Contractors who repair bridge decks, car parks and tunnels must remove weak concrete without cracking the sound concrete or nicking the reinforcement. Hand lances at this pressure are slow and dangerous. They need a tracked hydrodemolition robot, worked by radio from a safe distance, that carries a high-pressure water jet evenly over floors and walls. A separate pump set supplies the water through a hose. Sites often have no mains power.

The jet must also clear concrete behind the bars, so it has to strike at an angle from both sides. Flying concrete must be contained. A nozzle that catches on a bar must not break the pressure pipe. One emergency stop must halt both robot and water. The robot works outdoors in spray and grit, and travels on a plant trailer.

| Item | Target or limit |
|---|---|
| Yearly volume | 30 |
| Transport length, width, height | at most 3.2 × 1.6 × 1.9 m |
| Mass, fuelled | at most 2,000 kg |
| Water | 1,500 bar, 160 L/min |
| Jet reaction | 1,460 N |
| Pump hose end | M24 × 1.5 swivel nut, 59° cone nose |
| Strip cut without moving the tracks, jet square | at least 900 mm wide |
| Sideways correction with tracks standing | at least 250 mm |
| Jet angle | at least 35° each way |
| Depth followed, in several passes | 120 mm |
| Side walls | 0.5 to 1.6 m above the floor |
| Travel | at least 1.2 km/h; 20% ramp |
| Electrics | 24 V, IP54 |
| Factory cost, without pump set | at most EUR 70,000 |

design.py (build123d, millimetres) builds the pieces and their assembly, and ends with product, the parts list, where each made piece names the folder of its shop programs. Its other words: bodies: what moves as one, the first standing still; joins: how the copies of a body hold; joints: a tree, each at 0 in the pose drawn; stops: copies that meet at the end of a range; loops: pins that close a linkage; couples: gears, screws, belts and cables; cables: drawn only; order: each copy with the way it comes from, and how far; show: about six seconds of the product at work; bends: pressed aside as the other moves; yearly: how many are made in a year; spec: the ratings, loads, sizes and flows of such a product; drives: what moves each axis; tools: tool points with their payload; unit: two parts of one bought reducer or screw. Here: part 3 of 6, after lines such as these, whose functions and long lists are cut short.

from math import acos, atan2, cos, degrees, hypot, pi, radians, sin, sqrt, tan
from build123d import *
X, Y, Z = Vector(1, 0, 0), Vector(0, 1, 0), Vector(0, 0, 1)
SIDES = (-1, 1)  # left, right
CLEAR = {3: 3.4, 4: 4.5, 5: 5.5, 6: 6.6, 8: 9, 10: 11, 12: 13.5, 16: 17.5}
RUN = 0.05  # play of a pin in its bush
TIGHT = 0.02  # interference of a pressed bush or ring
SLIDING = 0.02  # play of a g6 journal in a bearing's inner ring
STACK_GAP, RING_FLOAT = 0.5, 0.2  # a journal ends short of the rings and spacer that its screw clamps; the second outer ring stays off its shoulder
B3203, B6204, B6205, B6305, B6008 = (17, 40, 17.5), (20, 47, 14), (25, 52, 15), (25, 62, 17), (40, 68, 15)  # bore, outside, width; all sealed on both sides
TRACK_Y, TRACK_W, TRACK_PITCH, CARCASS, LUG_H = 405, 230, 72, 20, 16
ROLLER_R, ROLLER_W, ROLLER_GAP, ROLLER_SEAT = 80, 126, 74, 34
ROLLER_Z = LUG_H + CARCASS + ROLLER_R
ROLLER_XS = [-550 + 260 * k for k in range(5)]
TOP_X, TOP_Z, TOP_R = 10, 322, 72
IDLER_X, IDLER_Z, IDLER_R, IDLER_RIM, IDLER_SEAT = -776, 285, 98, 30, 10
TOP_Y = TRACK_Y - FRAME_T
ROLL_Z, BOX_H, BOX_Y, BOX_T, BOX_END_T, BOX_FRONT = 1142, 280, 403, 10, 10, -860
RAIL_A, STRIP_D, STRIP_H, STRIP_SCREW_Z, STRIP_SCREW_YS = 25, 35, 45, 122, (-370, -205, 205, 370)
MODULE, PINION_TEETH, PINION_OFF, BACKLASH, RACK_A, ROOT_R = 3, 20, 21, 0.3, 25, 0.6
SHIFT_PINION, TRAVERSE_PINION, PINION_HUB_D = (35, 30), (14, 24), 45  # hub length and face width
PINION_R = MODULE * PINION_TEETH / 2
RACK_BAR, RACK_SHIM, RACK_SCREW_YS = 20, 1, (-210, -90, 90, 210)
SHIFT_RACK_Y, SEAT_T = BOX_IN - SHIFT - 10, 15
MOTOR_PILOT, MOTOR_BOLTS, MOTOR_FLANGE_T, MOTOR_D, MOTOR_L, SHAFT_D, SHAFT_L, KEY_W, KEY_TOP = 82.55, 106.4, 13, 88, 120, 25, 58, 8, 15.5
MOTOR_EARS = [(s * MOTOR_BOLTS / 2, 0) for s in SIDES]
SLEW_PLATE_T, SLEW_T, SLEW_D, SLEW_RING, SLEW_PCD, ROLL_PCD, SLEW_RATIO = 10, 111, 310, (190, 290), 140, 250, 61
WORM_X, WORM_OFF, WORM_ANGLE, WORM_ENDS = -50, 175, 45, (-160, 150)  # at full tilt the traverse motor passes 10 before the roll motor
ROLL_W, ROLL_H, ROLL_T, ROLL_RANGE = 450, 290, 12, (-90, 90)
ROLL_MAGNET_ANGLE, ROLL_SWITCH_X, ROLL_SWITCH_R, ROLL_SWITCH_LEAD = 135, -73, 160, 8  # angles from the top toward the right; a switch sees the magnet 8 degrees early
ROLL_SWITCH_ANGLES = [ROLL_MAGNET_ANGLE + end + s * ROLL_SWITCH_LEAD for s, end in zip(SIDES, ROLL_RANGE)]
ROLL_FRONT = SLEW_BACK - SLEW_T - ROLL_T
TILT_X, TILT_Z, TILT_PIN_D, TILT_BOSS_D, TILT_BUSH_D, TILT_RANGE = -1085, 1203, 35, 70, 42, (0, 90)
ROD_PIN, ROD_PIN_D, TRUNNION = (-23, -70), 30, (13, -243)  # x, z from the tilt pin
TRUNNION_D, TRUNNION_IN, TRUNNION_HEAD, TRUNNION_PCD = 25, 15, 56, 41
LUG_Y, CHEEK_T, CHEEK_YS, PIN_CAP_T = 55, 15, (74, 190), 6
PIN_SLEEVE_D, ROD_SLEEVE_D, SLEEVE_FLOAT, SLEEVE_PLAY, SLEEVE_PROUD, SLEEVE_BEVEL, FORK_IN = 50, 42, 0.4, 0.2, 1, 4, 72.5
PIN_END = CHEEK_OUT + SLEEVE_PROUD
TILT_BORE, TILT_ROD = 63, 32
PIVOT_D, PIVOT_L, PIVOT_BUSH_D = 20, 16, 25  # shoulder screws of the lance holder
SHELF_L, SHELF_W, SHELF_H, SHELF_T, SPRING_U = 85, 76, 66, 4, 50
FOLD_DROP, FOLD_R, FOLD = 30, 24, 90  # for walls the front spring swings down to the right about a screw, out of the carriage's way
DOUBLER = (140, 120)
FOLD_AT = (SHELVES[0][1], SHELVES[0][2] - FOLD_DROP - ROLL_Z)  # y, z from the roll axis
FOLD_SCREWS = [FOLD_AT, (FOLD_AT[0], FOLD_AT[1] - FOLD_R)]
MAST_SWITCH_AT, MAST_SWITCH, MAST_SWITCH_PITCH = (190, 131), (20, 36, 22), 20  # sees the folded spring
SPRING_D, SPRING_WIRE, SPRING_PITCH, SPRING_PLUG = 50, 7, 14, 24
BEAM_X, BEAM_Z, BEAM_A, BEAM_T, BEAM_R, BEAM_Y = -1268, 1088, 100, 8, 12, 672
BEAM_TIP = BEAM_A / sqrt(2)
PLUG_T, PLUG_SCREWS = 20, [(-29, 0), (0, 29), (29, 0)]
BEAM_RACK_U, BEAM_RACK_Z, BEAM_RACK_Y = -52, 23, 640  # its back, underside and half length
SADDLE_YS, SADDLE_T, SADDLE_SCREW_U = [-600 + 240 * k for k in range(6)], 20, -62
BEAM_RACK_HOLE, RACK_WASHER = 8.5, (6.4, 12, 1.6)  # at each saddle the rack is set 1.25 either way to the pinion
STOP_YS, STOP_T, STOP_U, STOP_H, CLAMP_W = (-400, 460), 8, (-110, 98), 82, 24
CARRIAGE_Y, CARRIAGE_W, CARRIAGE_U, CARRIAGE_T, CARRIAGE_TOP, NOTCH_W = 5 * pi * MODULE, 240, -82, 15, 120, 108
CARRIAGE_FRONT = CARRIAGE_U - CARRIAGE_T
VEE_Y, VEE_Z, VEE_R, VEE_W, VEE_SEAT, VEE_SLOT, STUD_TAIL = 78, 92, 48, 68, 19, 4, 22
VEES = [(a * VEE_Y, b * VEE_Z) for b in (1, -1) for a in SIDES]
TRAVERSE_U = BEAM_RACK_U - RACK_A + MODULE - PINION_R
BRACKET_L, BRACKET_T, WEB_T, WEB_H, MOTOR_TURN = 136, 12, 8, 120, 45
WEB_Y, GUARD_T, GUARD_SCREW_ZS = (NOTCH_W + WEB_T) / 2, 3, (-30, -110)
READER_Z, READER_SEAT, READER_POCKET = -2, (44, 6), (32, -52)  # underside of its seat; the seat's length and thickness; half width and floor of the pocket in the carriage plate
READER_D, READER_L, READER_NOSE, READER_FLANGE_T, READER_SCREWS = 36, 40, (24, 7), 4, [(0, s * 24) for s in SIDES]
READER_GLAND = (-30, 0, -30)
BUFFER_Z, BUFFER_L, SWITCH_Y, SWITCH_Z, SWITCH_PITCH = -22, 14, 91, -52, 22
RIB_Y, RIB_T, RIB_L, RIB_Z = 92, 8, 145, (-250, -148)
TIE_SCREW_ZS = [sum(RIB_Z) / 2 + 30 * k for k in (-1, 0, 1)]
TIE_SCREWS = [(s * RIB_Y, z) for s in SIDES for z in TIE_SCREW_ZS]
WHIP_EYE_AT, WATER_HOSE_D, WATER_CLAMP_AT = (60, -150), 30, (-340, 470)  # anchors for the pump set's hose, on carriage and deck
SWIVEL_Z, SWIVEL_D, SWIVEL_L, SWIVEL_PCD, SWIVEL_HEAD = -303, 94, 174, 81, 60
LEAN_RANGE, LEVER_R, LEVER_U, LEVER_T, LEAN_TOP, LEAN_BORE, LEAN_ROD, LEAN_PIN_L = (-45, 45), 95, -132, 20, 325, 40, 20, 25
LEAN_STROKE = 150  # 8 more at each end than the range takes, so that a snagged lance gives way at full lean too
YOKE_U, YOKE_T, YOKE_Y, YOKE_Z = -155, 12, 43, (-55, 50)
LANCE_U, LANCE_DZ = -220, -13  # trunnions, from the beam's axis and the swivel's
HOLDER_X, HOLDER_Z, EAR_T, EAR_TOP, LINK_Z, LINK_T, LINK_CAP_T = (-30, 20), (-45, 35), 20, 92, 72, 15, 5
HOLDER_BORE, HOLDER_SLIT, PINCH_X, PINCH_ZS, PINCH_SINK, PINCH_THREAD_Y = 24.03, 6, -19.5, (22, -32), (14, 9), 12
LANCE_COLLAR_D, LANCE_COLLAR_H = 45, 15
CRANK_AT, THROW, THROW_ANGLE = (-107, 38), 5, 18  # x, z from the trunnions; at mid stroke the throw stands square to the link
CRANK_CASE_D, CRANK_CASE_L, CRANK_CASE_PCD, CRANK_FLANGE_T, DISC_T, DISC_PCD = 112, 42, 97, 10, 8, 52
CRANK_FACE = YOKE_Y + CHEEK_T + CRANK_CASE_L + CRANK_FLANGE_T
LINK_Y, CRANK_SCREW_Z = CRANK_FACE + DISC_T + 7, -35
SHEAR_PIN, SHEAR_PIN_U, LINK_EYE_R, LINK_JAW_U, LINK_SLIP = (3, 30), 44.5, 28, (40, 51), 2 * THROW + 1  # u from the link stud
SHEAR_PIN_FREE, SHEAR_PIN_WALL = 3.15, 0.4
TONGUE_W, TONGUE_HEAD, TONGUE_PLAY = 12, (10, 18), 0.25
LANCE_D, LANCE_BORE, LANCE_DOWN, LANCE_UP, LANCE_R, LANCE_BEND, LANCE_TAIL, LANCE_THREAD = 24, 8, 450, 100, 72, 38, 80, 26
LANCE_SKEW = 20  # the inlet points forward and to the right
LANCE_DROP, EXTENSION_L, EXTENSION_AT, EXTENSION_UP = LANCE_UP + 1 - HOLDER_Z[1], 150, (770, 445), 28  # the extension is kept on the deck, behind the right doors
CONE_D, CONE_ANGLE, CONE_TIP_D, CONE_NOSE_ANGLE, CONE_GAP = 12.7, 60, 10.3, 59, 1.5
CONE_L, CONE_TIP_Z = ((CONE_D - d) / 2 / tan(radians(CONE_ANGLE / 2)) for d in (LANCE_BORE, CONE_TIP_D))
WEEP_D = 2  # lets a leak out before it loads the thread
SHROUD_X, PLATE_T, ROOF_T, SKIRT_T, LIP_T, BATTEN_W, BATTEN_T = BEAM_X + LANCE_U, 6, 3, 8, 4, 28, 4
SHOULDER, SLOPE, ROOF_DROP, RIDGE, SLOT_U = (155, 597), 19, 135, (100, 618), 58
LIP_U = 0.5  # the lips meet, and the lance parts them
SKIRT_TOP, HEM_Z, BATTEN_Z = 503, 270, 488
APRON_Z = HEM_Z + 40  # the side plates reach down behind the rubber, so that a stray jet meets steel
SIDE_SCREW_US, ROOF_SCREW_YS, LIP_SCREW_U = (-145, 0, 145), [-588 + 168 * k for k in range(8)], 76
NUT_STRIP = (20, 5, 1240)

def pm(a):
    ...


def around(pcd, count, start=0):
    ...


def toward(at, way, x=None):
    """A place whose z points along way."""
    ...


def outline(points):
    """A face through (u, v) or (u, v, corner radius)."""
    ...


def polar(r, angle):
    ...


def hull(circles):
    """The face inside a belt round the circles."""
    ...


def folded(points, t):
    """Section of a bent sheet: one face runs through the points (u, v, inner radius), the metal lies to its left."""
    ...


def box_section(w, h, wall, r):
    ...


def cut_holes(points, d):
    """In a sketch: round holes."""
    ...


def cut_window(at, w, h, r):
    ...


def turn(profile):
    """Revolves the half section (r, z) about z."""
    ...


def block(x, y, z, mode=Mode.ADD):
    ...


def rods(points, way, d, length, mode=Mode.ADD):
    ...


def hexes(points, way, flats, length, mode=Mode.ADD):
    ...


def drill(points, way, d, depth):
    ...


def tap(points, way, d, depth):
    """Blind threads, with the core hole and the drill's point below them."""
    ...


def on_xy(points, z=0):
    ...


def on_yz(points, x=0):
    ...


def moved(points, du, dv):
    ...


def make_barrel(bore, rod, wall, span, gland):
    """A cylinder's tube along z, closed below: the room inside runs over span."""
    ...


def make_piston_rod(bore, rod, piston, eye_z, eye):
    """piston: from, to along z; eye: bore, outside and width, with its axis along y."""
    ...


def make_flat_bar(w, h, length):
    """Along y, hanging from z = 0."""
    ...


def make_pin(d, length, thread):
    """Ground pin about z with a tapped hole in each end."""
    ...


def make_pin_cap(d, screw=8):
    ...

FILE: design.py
def rack_gaps(half):
    """Middles of the tooth gaps along a rack; one lies on y = 0."""
    count = int(half / (pi * MODULE) - 0.5)
    return [k * pi * MODULE for k in range(-count, count + 1)]


def make_rack(half):
    """Its back is x = 0 and the teeth point to +x."""
    line, flank, gap = RACK_A - MODULE, tan(radians(20)), pi * MODULE / 4 + BACKLASH / 4
    tooth = [(RACK_A, -gap - MODULE * flank, 0), *[(line - 1.25 * MODULE, s * (gap - 1.25 * MODULE * flank), ROOT_R) for s in SIDES], (RACK_A, gap + MODULE * flank, 0)]
    with BuildPart() as rack:
        extrude(outline([(0, -half), (RACK_A, -half), *[(x, y + v, r) for y in rack_gaps(half) for x, v, r in tooth], (RACK_A, half), (0, half)]), RACK_A / 2, both=True)
    return rack.part


def make_shift_rack():
    with BuildPart() as rack:
        add(make_rack(SHIFT_RACK_Y))
        tap([(0, y, 0) for y in RACK_SCREW_YS], X, 8, 12)
    return rack.part


def make_pinion(hub, face):
    """The hub's end is z = 0; the keyway and a tooth point to +x."""
    base, tip, root = PINION_R * cos(radians(20)), PINION_R + MODULE, PINION_R - 1.25 * MODULE
    involute = lambda r: tan(acos(base / r)) - acos(base / r)
    half = lambda r: (pi * MODULE / 2 - BACKLASH / 2) / (2 * PINION_R) + involute(PINION_R) - involute(max(r, base))
    radii = [base + (tip - base) * k / 4 for k in range(5)]
    with BuildPart() as pinion:
        with BuildSketch(Plane.XY.offset(hub)):
            with BuildLine():
                for k in range(PINION_TEETH):
                    a, step = 2 * pi * k / PINION_TEETH, 2 * pi / PINION_TEETH
                    for s in SIDES:
                        Line(polar(root, a + s * half(root)), polar(base, a + s * half(base)))
                        Spline([polar(r, a + s * half(r)) for r in radii])
                    ThreePointArc(polar(tip, a - half(tip)), polar(tip, a), polar(tip, a + half(tip)))
                    ThreePointArc(polar(root, a + half(root)), polar(root, a + step / 2), polar(root, a + step - half(root)))
            make_face()
        extrude(amount=face)
        rods([(0, 0, 0)], Z, PINION_HUB_D, hub)
        drill([(0, 0, 0)], Z, SHAFT_D, hub + face)
        block((0, KEY_TOP + 0.3), pm(KEY_W / 2), (0, hub + face), Mode.SUBTRACT)
        drill([(0, 0, hub / 2)], -X, 6, PINION_HUB_D / 2)
    return pinion.part


def make_shift_pinion():
    return make_pinion(*SHIFT_PINION)


def make_traverse_pinion():
    return make_pinion(*TRAVERSE_PINION)


# ---------------------------------------------------------------- Roll and tilt

def make_slew_spacer():
    with BuildPart() as spacer:
        with BuildSketch(Plane.YZ):
            Circle(BOX_H / 2 - STRIP_H - 4)  # clears both guide strips
            cut_holes([(0, 0)], 90)
            cut_holes(around(SLEW_PCD, 6), CLEAR[12])
        extrude(amount=-SLEW_PLATE_T)
    return spacer.part


def make_slew_plate():
    with BuildPart() as plate:
        with BuildSketch(Plane.YZ):
            RectangleRounded(300, 260, 20)
            cut_holes([(0, 0)], 90)
            cut_holes(around(SLEW_PCD, 6), CLEAR[12])
        extrude(amount=-SLEW_PLATE_T)
    return plate.part


WORM_WAY = Vector(0, cos(radians(WORM_ANGLE)), sin(radians(WORM_ANGLE)))
WORM_OUT = X.cross(WORM_WAY)
WORM_FLANGE = toward(X * WORM_X + WORM_OUT * WORM_OFF + WORM_WAY * WORM_ENDS[1], -WORM_WAY, -WORM_OUT)  # from the drive's back
WORM_L = WORM_ENDS[1] - WORM_ENDS[0]
ROLL_SWITCH_PADS = [Rot(-angle, 0, 0) * toward((ROLL_SWITCH_X, 0, ROLL_SWITCH_R), Y, -Z) for angle in ROLL_SWITCH_ANGLES]
ROLL_SWITCH_HOLES = [([(pad * Pos(0, y)).position for y in pm(SWITCH_PITCH / 2)], Plane(pad).x_dir) for pad in ROLL_SWITCH_PADS]


def make_slew_housing():
    """Nine-inch worm slewing drive; its back is x = 0."""
    inner, outer = (d / 2 for d in SLEW_RING)
    with BuildPart() as housing:
        revolve(outline([(0, 45), (0, inner), (-18, inner), (-18, SLEW_D / 2, 6), (-98, SLEW_D / 2, 4), (-98, outer + 0.2), (-34.8, outer + 0.2), (-34.8, inner), (-100, inner), (-100, 45)]), Axis.X)
        with BuildSketch(Plane(WORM_FLANGE)) as eight:
            Rectangle(84, 82)
            chamfer(eight.vertices(), 20)
        extrude(amount=WORM_L)
        extrude(Plane(WORM_FLANGE) * hull([(MOTOR_BOLTS / 2, 0, 14), (0, 0.01, 47), (-MOTOR_BOLTS / 2, 0, 14), (0, -0.01, 47)]), 55)
        with Locations(WORM_FLANGE):
            with Locations((0, 0, WORM_L)):
                Cylinder(7, 16)
            with Locations((-MOTOR_BOLTS / 2 - 14, 0, 32), *[(-42, 0, z) for z in (130, 215)]):  # grease nipples
                Sphere(5)
        revolve(outline([(-34.8, inner), (-34.8, outer + 0.2), (-SLEW_T, outer + 0.2), (-SLEW_T, inner)]), Axis.X, mode=Mode.SUBTRACT)
        drill([WORM_FLANGE.position], -WORM_WAY, 60, WORM_L - 20)
        drill([WORM_FLANGE.position], -WORM_WAY, MOTOR_PILOT + 0.05, 8)
        drill([(WORM_FLANGE * Pos(u, v)).position for u, v in MOTOR_EARS], -WORM_WAY, 12, 22)
        drill(on_yz(around(SLEW_PCD, 6)), -X, 12, 28)
        with Locations(*ROLL_SWITCH_PADS):
            Box(12, 40, 24, align=(Align.MIN, Align.CENTER, Align.CENTER))
        for points, way in ROLL_SWITCH_HOLES:
            drill(points, way, 4, 12)
    return housing.part


def make_slew_ring():
    with BuildPart() as ring:
        rods([(-35, 0, 0)], -X, SLEW_RING[1], SLEW_T - 35)
        drill([(-35, 0, 0)], -X, SLEW_RING[0] + 0.2, SLEW_T - 35)
        drill(on_yz(around(ROLL_PCD, 6, 30), -SLEW_T), X, 12, 24)
    return ring.part


def make_slew_worm():
    """z from the motor's flange."""
    with BuildPart() as worm:
        turn([(SHAFT_D / 2, 22), (29.9, 22), (29.9, 70), (22, 70), (22, 105), (29.3, 105), (29.3, 195), (22, 195), (22, 255), (29.9, 255), (29.9, WORM_L - 20.1), (0, WORM_L - 20.1), (0, 62), (SHAFT_D / 2, 62)])
        block((0, KEY_TOP + 0.3), pm(KEY_W / 2), (22, 62), Mode.SUBTRACT)
    return worm.part


def make_roll_plate():
    with BuildPart() as plate:
        with BuildSketch(Plane.YZ):
            RectangleRounded(ROLL_W, ROLL_H, 25)
            with Locations(FOLD_AT):
                RectangleRounded(SHELF_W - 8, 48, 12)  # ear behind the spring's shelf
            cut_holes(FOLD_SCREWS, 8)
            cut_holes(moved([(y, 0) for y in pm(MAST_SWITCH_PITCH / 2)], *MAST_SWITCH_AT), 4)
            cut_holes(around(ROLL_PCD, 6, 30), CLEAR[12])
        extrude(amount=ROLL_T)
    return plate.part


TRUNNION_SCREWS = around(TRUNNION_PCD, 3, 90)


def make_tilt_lug():
    """Carries the tilt pin above and the cylinder's trunnion below; the origin is on the pin."""
    back, (u, v) = ROLL_FRONT - TILT_X, TRUNNION
    with BuildPart() as lug:
        with BuildSketch(Plane.XZ):
            add(outline([(back, 46), (back, v - 40, 6), (u - 36, v - 40, 6), (u - 36, v + 40, 20), (15, v + 105, 20), (15, -46, 8), (-46, -46, 45), (-46, 46, 45)]))
            cut_holes([(0, 0)], TILT_BOSS_D + 0.3)
            cut_holes([TRUNNION], TRUNNION_D)
            cut_holes(moved(TRUNNION_SCREWS, *TRUNNION), 6)
        extrude(amount=CHEEK_T / 2, both=True)
    return lug.part

def make_tilt_boss():
    with BuildPart() as boss:
        r, bore, h = TILT_BOSS_D / 2, TILT_BUSH_D / 2, LUG_Y + CHEEK_T
        turn([(bore, 0.5 - h), (bore + 0.5, -h), (r - 1, -h), (r, 1 - h), (r, h - 1), (r - 1, h), (bore + 0.5, h), (bore, h - 0.5)])
        drill([(0, 0, 0)], -Y, 6, r)  # grease reaches the room between the bushes
    return boss.part


def make_trunnion_pin():
    """Reaches through a lug into the cylinder's socket; its flange stands on z = 0."""
    with BuildPart() as pin:
        r, length = (TRUNNION_D - RUN) / 2, CHEEK_T + 0.5 + TRUNNION_IN
        turn([(0, -length), (r - 1, -length), (r, 1 - length), (r, 0), (TRUNNION_HEAD / 2, 0), (TRUNNION_HEAD / 2, PIN_CAP_T), (0, PIN_CAP_T)])
        drill(on_xy(TRUNNION_SCREWS), Z, CLEAR[6], PIN_CAP_T)
    return pin.part


def make_tilt_bush():
    """Flanged; the flange stands on z = 0. The press fit closes its bore to the pin's nominal size."""
    with BuildPart() as bush:
        r, bore = (TILT_BUSH_D + 2 * TIGHT) / 2, TILT_PIN_D / 2 + TIGHT + 0.005
        turn([(bore, -40), (r - 0.5, -40), (r, -39), (r, 0), (28, 0), (28, 2.3), (bore + 0.5, 2.3), (bore, 1.8)])
    return bush.part


def make_pivot_bush():
    with BuildPart() as bush:
        r, bore = (PIVOT_BUSH_D + 2 * TIGHT) / 2, PIVOT_D / 2
        turn([(bore, 0), (r, 0), (r, CHEEK_T - 1), (r - 0.4, CHEEK_T), (bore + 0.4, CHEEK_T), (bore, CHEEK_T - 0.4)])
    return bush.part


def make_tilt_cheek():
    """Hangs from the tilt pin, at its origin, and forks over the beam's rear corner."""
    tip, z = BEAM_X + BEAM_TIP - TILT_X, BEAM_Z - TILT_Z
    with BuildPart() as cheek:
        with BuildSketch(Plane.XZ):
            add(outline([(40, 40, 39.9), (-40, 40, 39.9), (-48, z + 52, 55), (tip - 30, z + 42), (tip - 30, z + 30), (tip, z), (tip - 30, z - 30), (tip - 30, z - 42), (40, z - 34, 140)]))
            cut_holes([(0, 0)], PIN_SLEEVE_D + SLEEVE_FLOAT)
            cut_holes([ROD_PIN], ROD_SLEEVE_D + SLEEVE_FLOAT)
        extrude(amount=CHEEK_T / 2, both=True)
    return cheek.part


def make_cheek_tube():
    with BuildPart() as tube:
        turn([(28, 0), (TILT_BOSS_D / 2, 0), (TILT_BOSS_D / 2, CHEEK_YS[1] - CHEEK_YS[0] - CHEEK_T), (28, CHEEK_YS[1] - CHEEK_YS[0] - CHEEK_T)])
    return tube.part


def make_weld_sleeve(pin, d, length):
    """The welds lie in its bevels and are dressed flush."""
    with BuildPart() as sleeve:
        r = (pin + SLEEVE_PLAY) / 2
        turn([(r + 0.5, 0), (d / 2 - SLEEVE_BEVEL, 0), (d / 2, SLEEVE_BEVEL), (d / 2, length - SLEEVE_BEVEL), (d / 2 - SLEEVE_BEVEL, length), (r + 0.5, length), (r, length - 0.5), (r, 0.5)])
    return sleeve.part


def make_pin_sleeve():
    return make_weld_sleeve(TILT_PIN_D, PIN_SLEEVE_D, PIN_END - FORK_IN)


def make_rod_sleeve():
    return make_weld_sleeve(ROD_PIN_D, ROD_SLEEVE_D, CHEEK_T + 2 * SLEEVE_PROUD)


def make_tilt_pin():
    return make_pin(TILT_PIN_D, 2 * PIN_END, 8)


def make_rod_pin():
    return make_pin(ROD_PIN_D, 2 * PIN_END, 8)


def tilt_reach(angle):
    """From the cylinder's trunnion to its rod pin."""
    (u, v), a = ROD_PIN, radians(angle)
    return Vector(u * cos(a) + v * sin(a) - TRUNNION[0], 0, v * cos(a) - u * sin(a) - TRUNNION[1])


TILT_CLOSED, TILT_STROKE = tilt_reach(0).length, tilt_reach(TILT_RANGE[1]).length - tilt_reach(0).length
TILT_ROOM = (-95, -95 + 40 + TILT_STROKE)  # from the trunnions
TILT_PORTS, TILT_SOCKET = [(-46, 0, -88), (-46, 0, 42)], (-48, 0, -50)


def make_tilt_barrel():
    """The origin is between its trunnion sockets."""
    with BuildPart() as barrel:
        block(pm(40), pm(LUG_Y - 0.5), pm(24))
        drill([(0, 0, -24)], Z, TILT_BORE, 48)
        add(make_barrel(TILT_BORE, TILT_ROD, 6.5, TILT_ROOM, 78))
        rods(TILT_PORTS, X, 22, 12)
        rods([TILT_SOCKET], X, 14, 12)  # of the stroke sensor
        for s in SIDES:
            drill([(0, s * (LUG_Y - 0.5), 0)], -s * Y, TRUNNION_D, TRUNNION_IN + 0.5)
    return barrel.part


def make_tilt_rod():
    return make_piston_rod(TILT_BORE, TILT_ROD, (TILT_ROOM[0], TILT_ROOM[0] + 40), TILT_CLOSED, (ROD_PIN_D, 54, 40))


def make_spring_shelf():
    """Bracket for a hose spring: its back is x = 0 and its top z = 0."""
    with BuildPart() as shelf:
        extrude(Plane.XZ * folded([(0, -SHELF_H), (0, 0, 5), (-SHELF_L, 0)], SHELF_T), SHELF_W / 2, both=True)
        drill([(-SPRING_U, 0, 0)], -Z, CLEAR[10], SHELF_T)
        with BuildSketch(Plane(origin=(0, 0, -FOLD_DROP), x_dir=Y, z_dir=X)):  # the front shelf's pivot, and the slot for its clamp screw
            Circle(4.1)
            SlotArc(Edge.make_three_point_arc(*[polar(FOLD_R, radians(a - 90)) for a in (0, FOLD / 2, FOLD)]), 8.2)
        extrude(amount=-SHELF_T, mode=Mode.SUBTRACT)
    return shelf.part


def make_shelf_gusset():
    with BuildPart() as gusset:
        t = SHELF_T
        extrude(Plane.XZ * outline([(-t, -SHELF_H), (-t, -t - 6), (-t - 6, -t), (-SHELF_L, -t), (-SHELF_L, -t - 5), (-t - 5, -SHELF_H)]), t / 2, both=True)
    return gusset.part


def make_shelf_doubler():
    """Inside the thin lift cover, it spreads the pull of the hoses into the corner."""
    with BuildPart() as doubler:
        with BuildSketch(Plane.YZ):
            RectangleRounded(*DOUBLER, 5)
        extrude(amount=SHELF_T)
    return doubler.part


def make_mast_switch():
    """Its back is x = 0, and it looks to -x."""
    with BuildPart() as switch:
        deep, wide, high = MAST_SWITCH
        block((-deep, 0), pm(wide / 2), pm(high / 2))
        screws = [(-deep, y, 0) for y in pm(MAST_SWITCH_PITCH / 2)]
        drill(screws, X, CLEAR[4], deep)
        drill(screws, X, 8, 5)
    return switch.part


def spring_spot(bend, s):
    """The place at s along a hose spring that rises from z = 0 and bends toward +y."""
    r, angle, _ = bend
    arc = min(max(s - SPRING_PLUG, 0), r * radians(angle))
    return Pos(0, r, SPRING_PLUG) * Rot(-degrees(arc / r), 0, 0) * Pos(0, -r, s - SPRING_PLUG - arc)


def spring_length(bend):
    return 2 * SPRING_PLUG + bend[0] * radians(bend[1]) + bend[2]


def make_hose_spring(bend):
    """Coil spring on two plugs, the lower one tapped M10."""
    length, r = spring_length(bend), (SPRING_D - SPRING_WIRE) / 2
    steps = 8 * round((length - 12) / SPRING_PITCH)
    coil = Edge.make_spline([(spring_spot(bend, 6 + (length - 12) * k / steps) * Pos(polar(r, k * pi / 4))).position for k in range(steps + 1)])
    with BuildPart() as spring:
        add(Solid.sweep(Face(Wire.make_circle(SPRING_WIRE / 2, Plane(origin=coil @ 0, z_dir=coil % 0))), coil, is_frenet=True))
    return spring.part


def make_spring_plug():
    with BuildPart() as plug:
        r = SPRING_D / 2 - SPRING_WIRE
        turn([(5, 0), (SPRING_D / 2, 0), (SPRING_D / 2, 2), (r, 2), (r, SPRING_PLUG), (0, SPRING_PLUG), (0, 18), (5, 18)])
    return plug.part


HOSE_CLAMP_UP, HOSE_CLAMP_W, CLAMP_PLATE_T, BUNDLE_D = 50, 94, 4, 70


def make_clamp_plate():
    """On the top of a spring, at z = 0, with the plug that sits in its coils."""
    with BuildPart() as plate:
        block(pm(SPRING_D / 2), pm(HOSE_CLAMP_W / 2), (0, CLAMP_PLATE_T))
        rods([(0, 0, 0)], -Z, SPRING_D - 2 * SPRING_WIRE, SPRING_PLUG - 2)
    return plate.part


def make_hose_clamp():
    """On its plate; the oil hoses pass along x, and beyond them the water hose."""
    with BuildPart() as clamp:
        block(pm(18), pm(HOSE_CLAMP_W / 2), (CLAMP_PLATE_T, 2 * HOSE_CLAMP_UP))
        block(pm(18), pm(24), (CLAMP_PLATE_T, 2 * HOSE_CLAMP_UP + WATER_HOSE_D + 10))
        drill([(-18, 0, 2 * HOSE_CLAMP_UP + WATER_HOSE_D / 2)], X, WATER_HOSE_D + 4, 36)
        drill([(-18, 0, HOSE_CLAMP_UP)], X, BUNDLE_D + 12, 36)
    return clamp.part


# ---------------------------------------------------------------- Beam and carriage; x and z from the beam's axis

def make_beam():
    """Lies along y; it is set on its corner."""
    with BuildPart() as beam:
        extrude(Plane.XZ * box_section(BEAM_A, BEAM_A, BEAM_T, BEAM_R), BEAM_Y, both=True)
    return beam.part


def make_beam_plug():
    """Dressed to the tube at hand before it is welded in."""
    with BuildPart() as plug:
        with BuildSketch(Plane.XZ):
            RectangleRounded(BEAM_A - 2 * BEAM_T - 0.2, BEAM_A - 2 * BEAM_T - 0.2, 6, rotation=45)
            cut_holes(PLUG_SCREWS, 12)
        extrude(amount=PLUG_T / 2, both=True)
    return plug.part


def make_rack_saddle():
    with BuildPart() as saddle:
        front, foot = SADDLE_SCREW_U - 8, 7
        extrude(Plane.XZ * outline([(front, BEAM_RACK_Z), (front, foot), (foot - BEAM_TIP, foot), (BEAM_RACK_Z - 4 - BEAM_TIP, BEAM_RACK_Z - 4), (BEAM_RACK_Z - 4 - BEAM_TIP, BEAM_RACK_Z)]), SADDLE_T / 2, both=True)
        drill([(SADDLE_SCREW_U, 0, BEAM_RACK_Z)], -Z, 6, BEAM_RACK_Z)
    return saddle.part


def make_beam_rack():
    with BuildPart() as rack:
        add(make_rack(BEAM_RACK_Y))
        drill([(BEAM_RACK_U - SADDLE_SCREW_U, y, RACK_A / 2) for y in SADDLE_YS], -Z, BEAM_RACK_HOLE, RACK_A)
    return rack.part


def make_stop_plate():
    """Slit below; a toggle latch draws it onto the beam."""
    with BuildPart() as stop:
        with BuildSketch(Plane.XZ):
            add(outline([(STOP_U[0], -STOP_H, 4), (STOP_U[1], -STOP_H, 4), (STOP_U[1], STOP_H, 4), (STOP_U[0], STOP_H, 4)]))
            RectangleRounded(BEAM_A + 0.4, BEAM_A + 0.4, BEAM_R, rotation=45, mode=Mode.SUBTRACT)
            cut_window((BEAM_RACK_U - 8, BEAM_RACK_Z + 8), 42, 56, 4)
            with Locations((0, -STOP_H)):
                Rectangle(6, STOP_H, mode=Mode.SUBTRACT)
        extrude(amount=STOP_T / 2, both=True)
    return stop.part


def make_latch_clamp():
    """Base, hook and keeper of a toggle latch that hangs below z = 0."""
    with BuildPart() as clamp:
        block((-70, -25), pm(CLAMP_W / 2), (-3, 0))
        block((-45, -25), pm(5), (-22, 0))
        block((40, 70), pm(CLAMP_W / 2), (-3, 0))
        block((52, 64), pm(5), (-20, 0))
        rods([(-35, 0, -13)], X, 6, 108)
        hexes([(64, 0, -13)], X, 10, 6)
    return clamp.part


def make_latch_handle():
    with BuildPart() as handle:
        extrude(Plane.XZ * outline([(-45, -8), (-45, -24), (-100, -26, 4), (-125, -32, 4), (-125, -20, 4), (-95, -8, 4)]), 9, both=True)
    return handle.part


def make_carriage_plate():
    w, n, (pocket, floor) = CARRIAGE_W / 2, NOTCH_W / 2, READER_POCKET
    with BuildPart() as plate:
        with BuildSketch(Plane.YZ):
            add(outline([(-w, CARRIAGE_TOP, 15), (-w, RIB_Z[0] - 10, 20), (-45, SWIVEL_Z - 54, 25), (45, SWIVEL_Z - 54, 25), (w, RIB_Z[0] - 10, 20), (w, CARRIAGE_TOP, 15),
                         (n, CARRIAGE_TOP, 3), (n, READER_Z - 6, 6), (pocket, READER_Z - 6, 3), (pocket, floor, 8), (-pocket, floor, 8), (-pocket, READER_Z - 6, 3), (-n, READER_Z - 6, 6), (-n, CARRIAGE_TOP, 3)]))
            cut_holes(VEES[:2], 16)
            with Locations(*VEES[2:]):  # the lower rollers are pushed up to the beam and then tightened
                SlotCenterToCenter(VEE_SLOT, 16.2, rotation=90, mode=Mode.SUBTRACT)
            cut_holes([(0, SWIVEL_Z)], B6008[1] - 8)
            cut_holes([WHIP_EYE_AT], 10)
            cut_holes(moved(around(SWIVEL_PCD, 6), 0, SWIVEL_Z), CLEAR[6])
            cut_holes([(s * SWITCH_Y + k * SWITCH_PITCH / 2, SWITCH_Z) for s in SIDES for k in SIDES], 4)
        extrude(amount=-CARRIAGE_T)
        for s in SIDES:
            tap([(-CARRIAGE_T / 2, s * w, BUFFER_Z)], -s * Y, 6, 14)
    return plate.part


def make_motor_bracket():
    with BuildPart() as bracket:
        with BuildSketch():
            RectangleRounded(BRACKET_L, NOTCH_W, 3)
            cut_holes([(0, 0)], MOTOR_PILOT + RUN)
            cut_holes(around(MOTOR_BOLTS, 2, MOTOR_TURN), 12)
        extrude(amount=-BRACKET_T)
    return bracket.part


WEB_L = CARRIAGE_FRONT - TRAVERSE_U + BRACKET_L / 2


def make_bracket_web():
    with BuildPart() as web:
        extrude(Plane.XZ * outline([(0, 0), (-WEB_L, 0), (-WEB_L, -WEB_H), (0, -WEB_H)]), WEB_T / 2, both=True)
        tap([(-WEB_L, 0, z) for z in GUARD_SCREW_ZS], X, 4, 10)
    return web.part


GUARD_SCREWS = [(y, z) for y in pm(WEB_Y) for z in GUARD_SCREW_ZS]


def make_pinion_guard():
    with BuildPart() as guard:
        with BuildSketch(Plane.YZ):
            RectangleRounded(2 * (WEB_Y + 6), WEB_H, 2, align=(Align.CENTER, Align.MAX))
            cut_holes(GUARD_SCREWS, CLEAR[4])
        extrude(amount=-GUARD_T)
    return guard.part


def make_encoder_seat():
    """Welded between the webs, on a plug that centres it under the motor's pilot."""
    with BuildPart() as seat:
        with BuildSketch():
            Rectangle(READER_SEAT[0], NOTCH_W)
            cut_holes([(0, 0)], READER_NOSE[0] + 0.3)
            cut_holes(READER_SCREWS, 4)
        extrude(amount=READER_SEAT[1])
    return seat.part


def make_traverse_encoder():
    """Reads the magnet on the motor's shaft across a gap; its flange face is z = 0."""
    with BuildPart() as encoder:
        rods([(0, 0, 0)], -Z, READER_D, READER_L)
        with BuildSketch():
            SlotCenterToCenter(2 * READER_SCREWS[1][1], 12, rotation=90)
            cut_holes(READER_SCREWS, CLEAR[4])
        extrude(amount=-READER_FLANGE_T)
        rods([(0, 0, 0)], Z, *READER_NOSE)
        rods([READER_GLAND], X, 12, 16)
    return encoder.part


def make_carriage_rib():
    with BuildPart() as rib:
        with BuildSketch(Plane.XZ):
            low, high = RIB_Z
            add(outline([(0, low), (22, low), (32, low + 26, 6), (RIB_L - 28, low + 26, 6), (RIB_L - 18, low), (RIB_L, low), (RIB_L, high), (0, high)]))
            cut_window((RIB_L / 2 + 5, high - 36), 86, 40, 10)
        extrude(amount=RIB_T / 2, both=True)
        tap([(RIB_L, 0, z) for z in TIE_SCREW_ZS], -X, 4, 10)
    return rib.part


def make_rib_tie():
    with BuildPart() as tie:
        with BuildSketch(Plane.YZ):
            add(outline([(s * (RIB_Y + RIB_T), z, 4) for s, z in ((-1, RIB_Z[0]), (1, RIB_Z[0]), (1, RIB_Z[1]), (-1, RIB_Z[1]))]))
            cut_window((0, sum(RIB_Z) / 2), 120, 50, 10)
            cut_holes(TIE_SCREWS, CLEAR[4])
        extrude(amount=RIB_T)
    return tie.part


def make_vee_roller():
    """The deeper seat looks to +z, away from the carriage plate."""
    with BuildPart() as roller:
        apex, w, r = VEE_Z - BEAM_TIP - RUN, VEE_W / 2, (B6204[1] - TIGHT) / 2
        side = [(apex + 4, 4), (VEE_R, VEE_R - apex), (VEE_R, w - 1), (VEE_R - 1, w), (r + 0.5, w), (r, w - 0.5)]
        turn([(u, -v) for u, v in side[::-1]] + side + [(r, VEE_SEAT - RING_FLOAT), (16, VEE_SEAT - RING_FLOAT), (16, -VEE_SEAT), (r, -VEE_SEAT)])
    return roller.part


VEE_END = VEE_SEAT + B6204[2]
SPACER_STEP = 2
VEE_SPACER, SWIVEL_SPACER = (21, 30, 27, 2 * VEE_SEAT), (41, 57, 48, SWIVEL_L - 2 * B6008[2])  # bore and outside of the tube, outside at its ends, length


def make_spacer(bore, outside, end, length):
    """Lies between two inner rings; the bore round it keeps it in line for the shaft."""
    with BuildPart() as spacer:
        h = length / 2
        side = [(outside / 2, h - SPACER_STEP), (end / 2, h - SPACER_STEP), (end / 2, h), (bore / 2 + 0.5, h), (bore / 2, h - 0.5)]
        turn([(u, -v) for u, v in side[::-1]] + side)
    return spacer.part


def make_vee_spacer():
    return make_spacer(*VEE_SPACER)


def make_vee_stud():
    """z from the back of the carriage plate. It slides through both bearings and their spacer."""
    with BuildPart() as stud:
        r, seat, end, tail = (B6204[0] - SLIDING) / 2, -CARRIAGE_U - VEE_END, -CARRIAGE_U + VEE_END - STACK_GAP, -CARRIAGE_T - STUD_TAIL
        turn([(0, tail), (6.5, tail), (8, tail + 1.5), (8, 0), (15, 0), (15, seat - 4), (13.5, seat - 2.5), (13.5, seat), (r, seat), (r, end - 1), (r - 1, end), (0, end)])
        tap([(0, 0, end)], -Z, 6, 14)
    return stud.part


def make_stud_washer():
    return make_pin_cap(27, 6)


def make_buffer():
    with BuildPart() as buffer:
        turn([(0, -10), (3, -10), (3, 0), (9, 0), (8, BUFFER_L), (0, BUFFER_L)])
    return buffer.part


def make_end_switch():
    """Senses a magnet 25 before its face, which looks to +y; its back is x = 0."""
    with BuildPart() as switch:
        block((-10, 0), (-20, 27), pm(10))
        drill([(0, k * SWITCH_PITCH / 2, 0) for k in SIDES], -X, CLEAR[4], 10)
    return switch.part


# ---------------------------------------------------------------- Lance swivel and oscillator

def make_swivel_housing():
    with BuildPart() as housing:
        r, seat, w, rear = SWIVEL_D / 2, (B6008[1] - TIGHT) / 2, B6008[2], SWIVEL_L - B6008[2] - RING_FLOAT
        turn([(seat + 0.5, 0), (r, 0), (r, SWIVEL_L - 1), (r - 1, SWIVEL_L), (seat + 0.5, SWIVEL_L), (seat, SWIVEL_L - 0.5), (seat, rear), (30, rear), (30, w), (seat, w), (seat, 0.5)])
        tap(on_xy(around(SWIVEL_PCD, 6)), Z, 6, 16)
        tap(on_xy(around(SWIVEL_PCD, 3), SWIVEL_L), -Z, 6, 12)
    return housing.part


def make_swivel_cap():
    with BuildPart() as cap:
        turn([(26, 0), (SWIVEL_D / 2, 0), (SWIVEL_D / 2, 6), (30, 6), (30, 12), (22, 20), (22, 54), (18, 58), (0, 58), (0, 18), (10, 18), (10, 8), (26, 8)])
        drill(on_xy(around(SWIVEL_PCD, 3)), Z, CLEAR[6], 6)
    return cap.part


def make_swivel_shaft():
    """z from the back of the carriage plate. It slides through both bearings and their spacer."""
    with BuildPart() as shaft:
        r, front, neck, end = (B6008[0] - SLIDING) / 2, YOKE_U - CARRIAGE_U, -CARRIAGE_T - 2, SWIVEL_L - STACK_GAP
        turn([(0, front), (SWIVEL_HEAD / 2, front), (SWIVEL_HEAD / 2, neck), (24, neck), (24, 0), (r, 0), (r, end - 1), (r - 1, end), (0, end)])
        tap([(0, 0, end)], -Z, 8, 18)
    return shaft.part


def make_swivel_spacer():
    return make_spacer(*SWIVEL_SPACER)


def make_swivel_washer():
    return make_pin_cap(47)


def make_lean_lever():
    with BuildPart() as lever:
        with BuildSketch(Plane.YZ):
            add(hull([(0, 0, 44), (-LEVER_R, 0, 20)]))
            cut_holes([(0, 0)], SWIVEL_HEAD + 0.3)
            cut_holes([(-LEVER_R, 0)], 16)
        extrude(amount=LEVER_T)
    return lever.part


def make_lean_boss():
    with BuildPart() as boss:
        length = CARRIAGE_FRONT - LEVER_U
        turn([(8, 0), (18, 0), (18, length - 1), (17, length), (8, length)])
    return boss.part


LEAN_REACH = [hypot(LEVER_R * (1 - cos(radians(a))), LEAN_TOP + LEVER_R * sin(radians(a))) for a in LEAN_RANGE]
LEAN_ROOM = (38, 38 + 20 + LEAN_STROKE)  # from the barrel's eye
LEAN_PORTS, LEAN_SOCKET = [(0, -32, z) for z in (44, LEAN_ROOM[1] - 8)], (0, -32, 80)
LEAN_EYE = (PIVOT_D, 38, LEAN_PIN_L - 0.5)


def make_lean_barrel():
    with BuildPart() as barrel:
        pin, outside, width = LEAN_EYE
        add(make_barrel(LEAN_BORE, LEAN_ROD, 4, LEAN_ROOM, 20))
        rods([(0, -width / 2, 0)], Y, outside, width)
        block(pm(14), pm(width / 2), (0, 25))
        rods([*LEAN_PORTS, LEAN_SOCKET], Y, 14, 10)  # oil ports, and the socket of the stroke sensor
        drill([(0, -width / 2, 0)], Y, pin, width)
    return barrel.part


def make_lean_rod():
    low = LEAN_ROOM[0] + LEAN_TOP - (sum(LEAN_REACH) - LEAN_STROKE) / 2
    return make_piston_rod(LEAN_BORE, LEAN_ROD, (low, low + 20), LEAN_TOP, LEAN_EYE)


def make_yoke_back():
    """z from the lance's trunnions."""
    with BuildPart() as back:
        with BuildSketch(Plane.YZ):
            with Locations((0, sum(YOKE_Z) / 2)):
                RectangleRounded(2 * (YOKE_Y + CHEEK_T), YOKE_Z[1] - YOKE_Z[0], 2)
        extrude(amount=-YOKE_T)
    return back.part


YOKE_BACK = YOKE_U - YOKE_T - LANCE_U
CRANK_CASE_SCREWS = around(CRANK_CASE_PCD, 4, 45)


def make_near_cheek():
    with BuildPart() as cheek:
        with BuildSketch(Plane.XZ):
            add(outline([(YOKE_BACK, YOKE_Z[0]), (YOKE_BACK, YOKE_Z[1]), (-48, YOKE_Z[1], 8), (-48, YOKE_Z[0], 8)]))
            cut_holes([(0, 0)], PIVOT_BUSH_D)
        extrude(amount=CHEEK_T / 2, both=True)
    return cheek.part


def make_motor_cheek():
    u, v = CRANK_AT
    with BuildPart() as cheek:
        with BuildSketch(Plane.XZ):
            add(outline([(YOKE_BACK, YOKE_Z[0]), (YOKE_BACK, YOKE_Z[1]), (-35, YOKE_Z[1], 10), (u + 45, v + 68, 30), (u - 60, v + 68, 55), (u - 60, v - 68, 55), (-48, YOKE_Z[0], 30)]))
            cut_holes([(0, 0)], PIVOT_BUSH_D)
            cut_holes([CRANK_AT], MOTOR_PILOT + 0.05)
            cut_holes([(u, v + a) for a, _ in MOTOR_EARS], 12)
            cut_holes(moved(CRANK_CASE_SCREWS, u, v), 6)
            cut_holes([(PINCH_X, z) for z in PINCH_ZS], PINCH_SINK[0] + 2)  # way for the pinch screws
        extrude(amount=CHEEK_T / 2, both=True)
    return cheek.part


HOLDER_Y = YOKE_Y - 0.5


def make_lance_holder():
    """Only an ear on the right rises to the link stud, so that the lance can come down to its bend."""
    with BuildPart() as holder:
        block(HOLDER_X, pm(HOLDER_Y), HOLDER_Z)
        block(HOLDER_X, (HOLDER_Y - EAR_T, HOLDER_Y), (HOLDER_Z[1], EAR_TOP))
        drill([(0, 0, HOLDER_Z[0])], Z, HOLDER_BORE, HOLDER_Z[1] - HOLDER_Z[0])
        block((HOLDER_X[0], 0), pm(HOLDER_SLIT / 2), HOLDER_Z, Mode.SUBTRACT)
        drill([(0, -HOLDER_Y, 0)], Y, 16, 2 * HOLDER_Y)  # two trunnions
        drill([(0, HOLDER_Y, LINK_Z)], -Y, 16, EAR_T)  # link stud
        for d, depth in ((8, 2 * HOLDER_Y), (CLEAR[8], HOLDER_Y + PINCH_THREAD_Y), PINCH_SINK):
            drill([(PINCH_X, HOLDER_Y, z) for z in PINCH_ZS], -Y, d, depth)
    return holder.part


def make_lance_collar():
    """Hangs below z = 0; its screw crosses the slit at the front."""
    with BuildPart() as collar:
        screw = (-(LANCE_D + LANCE_COLLAR_D) / 4, 8, -LANCE_COLLAR_H / 2)
        rods([(0, 0, 0)], -Z, LANCE_COLLAR_D, LANCE_COLLAR_H)
        drill([(0, 0, 0)], -Z, LANCE_D, LANCE_COLLAR_H)
        block((-LANCE_COLLAR_D / 2, 0), pm(0.8), (-LANCE_COLLAR_H, 0), Mode.SUBTRACT)
        drill([screw], Y, 10, LANCE_COLLAR_D / 2)
        rods([screw], -Y, 6, 16)
        hexes([screw], -Y, 5, 3, Mode.SUBTRACT)
    return collar.part


def make_crank_case():
    """z from the motor cheek; its spigot shares the motor's bore."""
    with BuildPart() as case:
        r, seat, end = CRANK_CASE_D / 2, (B6008[1] - TIGHT) / 2, CRANK_CASE_L
        turn([(30, -5), (MOTOR_PILOT / 2 - 0.5, -5), (MOTOR_PILOT / 2, -4.5), (MOTOR_PILOT / 2, 0), (r, 0), (r, end - 2), (r - 2, end), (seat + 0.5, end), (seat, end - 0.5),
              (seat, end - 2 - B6008[2]), (30, end - 2 - B6008[2])])
        drill(on_xy(CRANK_CASE_SCREWS), Z, CLEAR[6], end)
        drill([(0, 0, end + CRANK_FLANGE_T + CRANK_SCREW_Z)], polar(1, radians(90 - THROW_ANGLE)), 8, r)  # drain, and way to the set screw
    return case.part


def make_crank_carrier():
    """Keyed on the motor's shaft; its face is z = 0."""
    with BuildPart() as carrier:
        r, bore, t = B6008[0] / 2, SHAFT_D / 2, CRANK_FLANGE_T
        turn([(bore, -42), (r - 1, -42), (r, -41), (r, -t - 2), (24, -t - 2), (24, -t), (33, -t), (33, 0), (bore, 0)])
        block((0, KEY_TOP + 0.3), pm(KEY_W / 2), (-42, 0), Mode.SUBTRACT)
        drill(on_xy(around(DISC_PCD, 3)), -Z, 5, t)
        drill([(0, 0, CRANK_SCREW_Z)], -X, 6, r)
    return carrier.part


def link_journal(shoulder):
    """Half section of a seat for a link bearing."""
    r, end = B3203[0] / 2, shoulder + B3203[2]
    return [(12, shoulder), (r, shoulder), (r, end - 0.5), (r - 0.5, end), (0, end)]


def make_eccentric():
    """Screwed off centre onto the carrier; another one gives another stroke."""
    with BuildPart() as eccentric:
        turn([(0, 0), (37, 0), (37, DISC_T), (12, DISC_T), *link_journal(LINK_Y - CRANK_FACE)])
        tap([(0, 0, LINK_Y - CRANK_FACE + B3203[2])], -Z, 6, 14)
        drill(on_xy(moved(around(DISC_PCD, 3, 60), -THROW, 0)), Z, CLEAR[5], DISC_T)
    return eccentric.part


LINK_THREAD = EAR_T


def make_link_stud():
    with BuildPart() as stud:
        seat = LINK_Y - HOLDER_Y
        turn([(0, -LINK_THREAD), (6.5, -LINK_THREAD), (8, 1.5 - LINK_THREAD), (8, -4), (6.5, -4), (6.5, 0), (16, 0), (16, seat - 3), (12, seat - 3), *link_journal(seat)])
        tap([(0, 0, seat + B3203[2])], -Z, 6, 14)
        drill([(-16, 0, 65)], X, 10, 32)  # for a tommy bar
    return stud.part


def make_link_cap():
    """Clamps the inner ring, and overlaps the link so that it can't walk off its bearing."""
    with BuildPart() as cap:
        r = B3203[1] / 2 + 3
        turn([(CLEAR[6] / 2, 0), (12, 0), (12, 1), (r, 1), (r, LINK_CAP_T), (CLEAR[6] / 2, LINK_CAP_T)])
    return cap.part


THROW_WAY = Vector(sin(radians(THROW_ANGLE)), 0, -cos(radians(THROW_ANGLE)))
LINK_ENDS = [(CRANK_AT[0] + THROW * THROW_WAY.X, CRANK_AT[1] + THROW * THROW_WAY.Z), (0, LINK_Z)]
LINK_SPAN = Vector(LINK_ENDS[0][0], 0, LINK_ENDS[0][1] - LINK_Z)
TONGUE_NECK = LINK_JAW_U[1] + LINK_SLIP


def make_link():
    """The crank's half, with two jaws and a window for the tongue; x from the link stud."""
    (tip, root), length, half = LINK_JAW_U, LINK_SPAN.length, SHEAR_PIN[1] / 2
    jaw, window, floor = TONGUE_W / 2 + TONGUE_PLAY, TONGUE_HEAD[1] / 2 + TONGUE_PLAY, TONGUE_NECK + TONGUE_HEAD[0] + LINK_SLIP
    side = [(floor, window, 1), (root, window, 0.5), (root, jaw), (tip, jaw), (tip, half, 1), (root - 2, half), (length - 10, LINK_EYE_R, 20), (length + LINK_EYE_R, LINK_EYE_R, LINK_EYE_R - 1)]
    with BuildPart() as link:
        with BuildSketch():
            add(outline(side + [(u, -v, *r) for u, v, *r in side[::-1]]))
            cut_holes([(length, 0)], B3203[1] - TIGHT)
        extrude(amount=LINK_T / 2, both=True)
        drill([(SHEAR_PIN_U, -half, 0)], Y, SHEAR_PIN[0], 2 * half)
    return link.part


def make_link_tongue():
    """The lance's half; x from the link stud."""
    with BuildPart() as tongue:
        with BuildSketch() as shape:
            Circle(LINK_EYE_R)
            Rectangle(TONGUE_NECK, TONGUE_W, align=(Align.MIN, Align.CENTER))
            fillet(shape.vertices().filter_by_position(Axis.X, 0, LINK_EYE_R), 1.5)
            with Locations((TONGUE_NECK, 0)):
                RectangleRounded(*TONGUE_HEAD, 1, align=(Align.MIN, Align.CENTER))
            cut_holes([(0, 0)], B3203[1] - TIGHT)
        extrude(amount=LINK_T / 2, both=True)
        drill([(SHEAR_PIN_U, -TONGUE_W / 2, 0)], Y, SHEAR_PIN[0], TONGUE_W)
    return tongue.part


def make_shear_pin():
    with BuildPart() as pin:
        r, h = SHEAR_PIN_FREE / 2, SHEAR_PIN[1] / 2
        side = [(r, h - 0.8), (r - 0.2, h), (r - SHEAR_PIN_WALL, h)]
        turn([(u, -v) for u, v in side[::-1]] + side)
    return pin.part


LANCE_ARC = LANCE_R * tan(radians(LANCE_BEND / 2))
LANCE_SIDE = polar(1, radians(180 - LANCE_SKEW))
LANCE_KNEE, LANCE_WAY = Z * (LANCE_UP + LANCE_ARC), LANCE_SIDE * sin(radians(LANCE_BEND)) + Z * cos(radians(LANCE_BEND))
LANCE_INLET = LANCE_KNEE + LANCE_WAY * (LANCE_ARC + LANCE_TAIL)
LANCE_ENDS = [(-LANCE_DOWN * Z, Z), (LANCE_INLET, -LANCE_WAY)]  # mouth and the way into it
CONE_SEAT = [(CONE_D / 2, 0), (LANCE_BORE / 2, CONE_L)]
CONE_NOSE = [(LANCE_BORE / 2, CONE_TIP_Z), (CONE_TIP_D / 2, CONE_TIP_Z), (CONE_TIP_D / 2 + (CONE_TIP_Z + CONE_GAP) * tan(radians(CONE_NOSE_ANGLE / 2)), -CONE_GAP)]


def make_lance():
    """The origin is between the trunnions; both ends are M24 x 1.5 with a cone seat."""
    with BuildPart() as lance:
        with BuildLine():
            FilletPolyline(-LANCE_DOWN * Z, LANCE_KNEE, LANCE_INLET, radius=LANCE_R)
        with BuildSketch(Plane.XY.offset(-LANCE_DOWN)):
            Circle(LANCE_D / 2)
            Circle(LANCE_BORE / 2, mode=Mode.SUBTRACT)
        sweep()
        seat = Solid.revolve(Plane.XZ * outline([(0, 0), CONE_SEAT[0], (0, CONE_D / 2 / tan(radians(CONE_ANGLE / 2)))]), 360, Axis.Z)
        add([toward(mouth, way) * seat for mouth, way in LANCE_ENDS], mode=Mode.SUBTRACT)
    return lance.part


def make_nozzle():
    """Its cone seats in the lance's end at z = 0."""
    with BuildPart() as nozzle:
        turn([*CONE_NOSE, (10.5, -CONE_GAP), (10.5, -14), (1.3, -14), (1.3, -10), (LANCE_BORE / 2, 0)])
    return nozzle.part


def make_nozzle_nut():
    with BuildPart() as nut:
        hexes([(0, 0, 22)], -Z, 36, 34)
        turn([(0, -12), (18, -12), (12, -24), (0, -24)])
        drill([(0, 0, 22)], -Z, LANCE_D, 24)
        drill([(0, 0, 22)], -Z, 21.1, 36)
        drill([(0, 0, 22)], -Z, 8, 46)
        drill([(0, 0, -CONE_GAP / 2)], Y, WEEP_D, LANCE_D)
    return nut.part

def make_lance_extension():
    """Goes between lance and nozzle: its cone meets the lance's end at z = 0, and its own end is the same. The socket is in one with it, so that the thread takes the bending."""
    with BuildPart() as extension:
        hexes([(0, 0, 22)], -Z, 36, 34)
        drill([(0, 0, 22)], -Z, LANCE_D, 22 + CONE_GAP)
        drill([(0, 0, -CONE_GAP / 2)], Y, WEEP_D, LANCE_D)
        turn([*CONE_NOSE, (LANCE_D / 2, -CONE_GAP), (LANCE_D / 2, -EXTENSION_L), *moved(CONE_SEAT, 0, -EXTENSION_L)])
        drill([(0, 0, 0)], -Z, LANCE_BORE, EXTENSION_L)
    return extension.part


# ---------------------------------------------------------------- Shroud; x from its middle

def wall_u(z):
    """Half the length of the shroud at height z."""
    return SHOULDER[0] + (SHOULDER[1] - z) * tan(radians(SLOPE))


ROOF_LOW = SHOULDER[1] - ROOF_DROP
WALL_FACE = Plane(origin=(wall_u(BATTEN_Z), 0, BATTEN_Z), x_dir=Y, z_dir=(cos(radians(SLOPE)), 0, sin(radians(SLOPE))))  # outside of the rear wall, on the row of screws


def make_side_plate():
    u, z, (su, sz) = BEAM_X - SHROUD_X, BEAM_Z, SHOULDER
    with BuildPart() as plate:
        with BuildSketch(Plane.XZ):
            add(outline([(-wall_u(APRON_Z), APRON_Z, 5), (wall_u(APRON_Z), APRON_Z, 5), (su, sz, 5), (132, sz + 12, 8), (u + 42, z - 22, 5), (u + 62, z, 8), (u, z + 64, 10), (u - 52, z + 12, 20),
                         (-80, RIDGE[1] + 8, 10), (-su, sz, 5)]))
            cut_holes(moved(PLUG_SCREWS, u, z), CLEAR[12])
            cut_holes([(x, BATTEN_Z) for x in SIDE_SCREW_US], 6)
        extrude(amount=PLATE_T / 2, both=True)
    return plate.part


def make_shroud_roof():
    """A quarter of the roof, in the length that the brake takes"""
    ys = [y - BEAM_Y / 2 for y in ROOF_SCREW_YS if y > 0]
    with BuildPart() as roof:
        extrude(Plane.XZ * folded([(wall_u(ROOF_LOW), ROOF_LOW), (*SHOULDER, 4), (*RIDGE, 4), (SLOT_U, RIDGE[1])], ROOF_T), BEAM_Y / 2, both=True)
        drill([WALL_FACE.from_local_coords((y, 0, 0)) for y in ys], -WALL_FACE.z_dir, 6, ROOF_T)
        drill([(LIP_SCREW_U, y, RIDGE[1]) for y in ys], -Z, 6, ROOF_T)
    return roof.part


def make_nut_strip():
    """Welded inside the roof behind a row of screws, and tapped together with it."""
    with BuildPart() as strip:
        add(make_flat_bar(*NUT_STRIP))
        drill([(0, y, 0) for y in ROOF_SCREW_YS], -Z, 6, NUT_STRIP[1])
    return strip.part


def make_long_skirt():
    """Lies on the wall; the origin is on its row of screws."""
    up, down = ((z - BATTEN_Z) / cos(radians(SLOPE)) for z in (SKIRT_TOP, HEM_Z))
    with BuildPart() as skirt:
        with BuildSketch():
            half = BEAM_Y + PLATE_T
            add(outline([(-half, down), (half, down), (half, up), (-half, up)]))
            cut_holes([(y, 0) for y in ROOF_SCREW_YS], 8)
        extrude(amount=SKIRT_T)
    return skirt.part


def make_side_skirt():
    with BuildPart() as skirt:
        with BuildSketch():
            add(outline([(s * (wall_u(z) + SKIRT_T), z - BATTEN_Z) for s, z in ((-1, HEM_Z), (1, HEM_Z), (1, SKIRT_TOP), (-1, SKIRT_TOP))]))
            cut_holes([(x, 0) for x in SIDE_SCREW_US], 8)
        extrude(amount=SKIRT_T)
    return skirt.part


def make_slot_lip():
    """x along the slot, y toward the lance; the origin is on its row of screws."""
    with BuildPart() as lip:
        with BuildSketch():
            add(outline([(-BEAM_Y + 1, -BATTEN_W / 2), (BEAM_Y - 1, -BATTEN_W / 2), (BEAM_Y - 1, LIP_SCREW_U - LIP_U), (-BEAM_Y + 1, LIP_SCREW_U - LIP_U)]))
            cut_holes([(y, 0) for y in ROOF_SCREW_YS], 7)
            cut_holes([(CARRIAGE_Y, LIP_SCREW_U)], LANCE_D)  # here the lance is put in and parked, so that the rubber takes no set
        extrude(amount=LIP_T)
    return lip.part


def make_batten(length, screws):
    with BuildPart() as batten:
        with BuildSketch():
            RectangleRounded(length, BATTEN_W, 6)
            cut_holes([(u, 0) for u in screws], CLEAR[6])
        extrude(amount=BATTEN_T)
    return batten.part


def make_long_batten():
    return make_batten(2 * BEAM_Y - 30, ROOF_SCREW_YS)


def make_side_batten():
    return make_batten(335, SIDE_SCREW_US)


# ---------------------------------------------------------------- Places

FLIP, HALF_TURN, ALONG_Y, ON_CORNER = Rot(180, 0, 0), Rot(0, 0, 180), Rot(-90, 0, 0), Rot(0, 45, 0)
BOTH_WAYS = (Location(), FLIP)


def facing(points, way, frame=Location()):
    return [frame * toward(p, way) for p in points]


def outward(s, x, y, z):
    """On side s: z points away from the robot and y up."""
    return toward((x, s * y, z), s * Y, -s * X)


ROLLERS = [Pos(x, s * TRACK_Y, ROLLER_Z) * ALONG_Y for s in SIDES for x in ROLLER_XS]
TOP_ROLLERS = [outward(s, TOP_X, TOP_Y, TOP_Z) for s in SIDES]
IDLERS = [Pos(IDLER_X, s * TRACK_Y, IDLER_Z) * ALONG_Y for s in SIDES]
WHEELS = ROLLERS + TOP_ROLLERS + IDLERS
ROLLER_SEATS = [p * way * Pos(0, 0, ROLLER_SEAT) for p in ROLLERS + TOP_ROLLERS for way in BOTH_WAYS]
IDLER_SEATS = [p * way * Pos(0, 0, IDLER_SEAT) for p in IDLERS for way in BOTH_WAYS]
COLLARS = [p * Pos(0, 0, size[2]) for seats, size in ((ROLLER_SEATS, B6205), (IDLER_SEATS, B6305)) for p in seats]
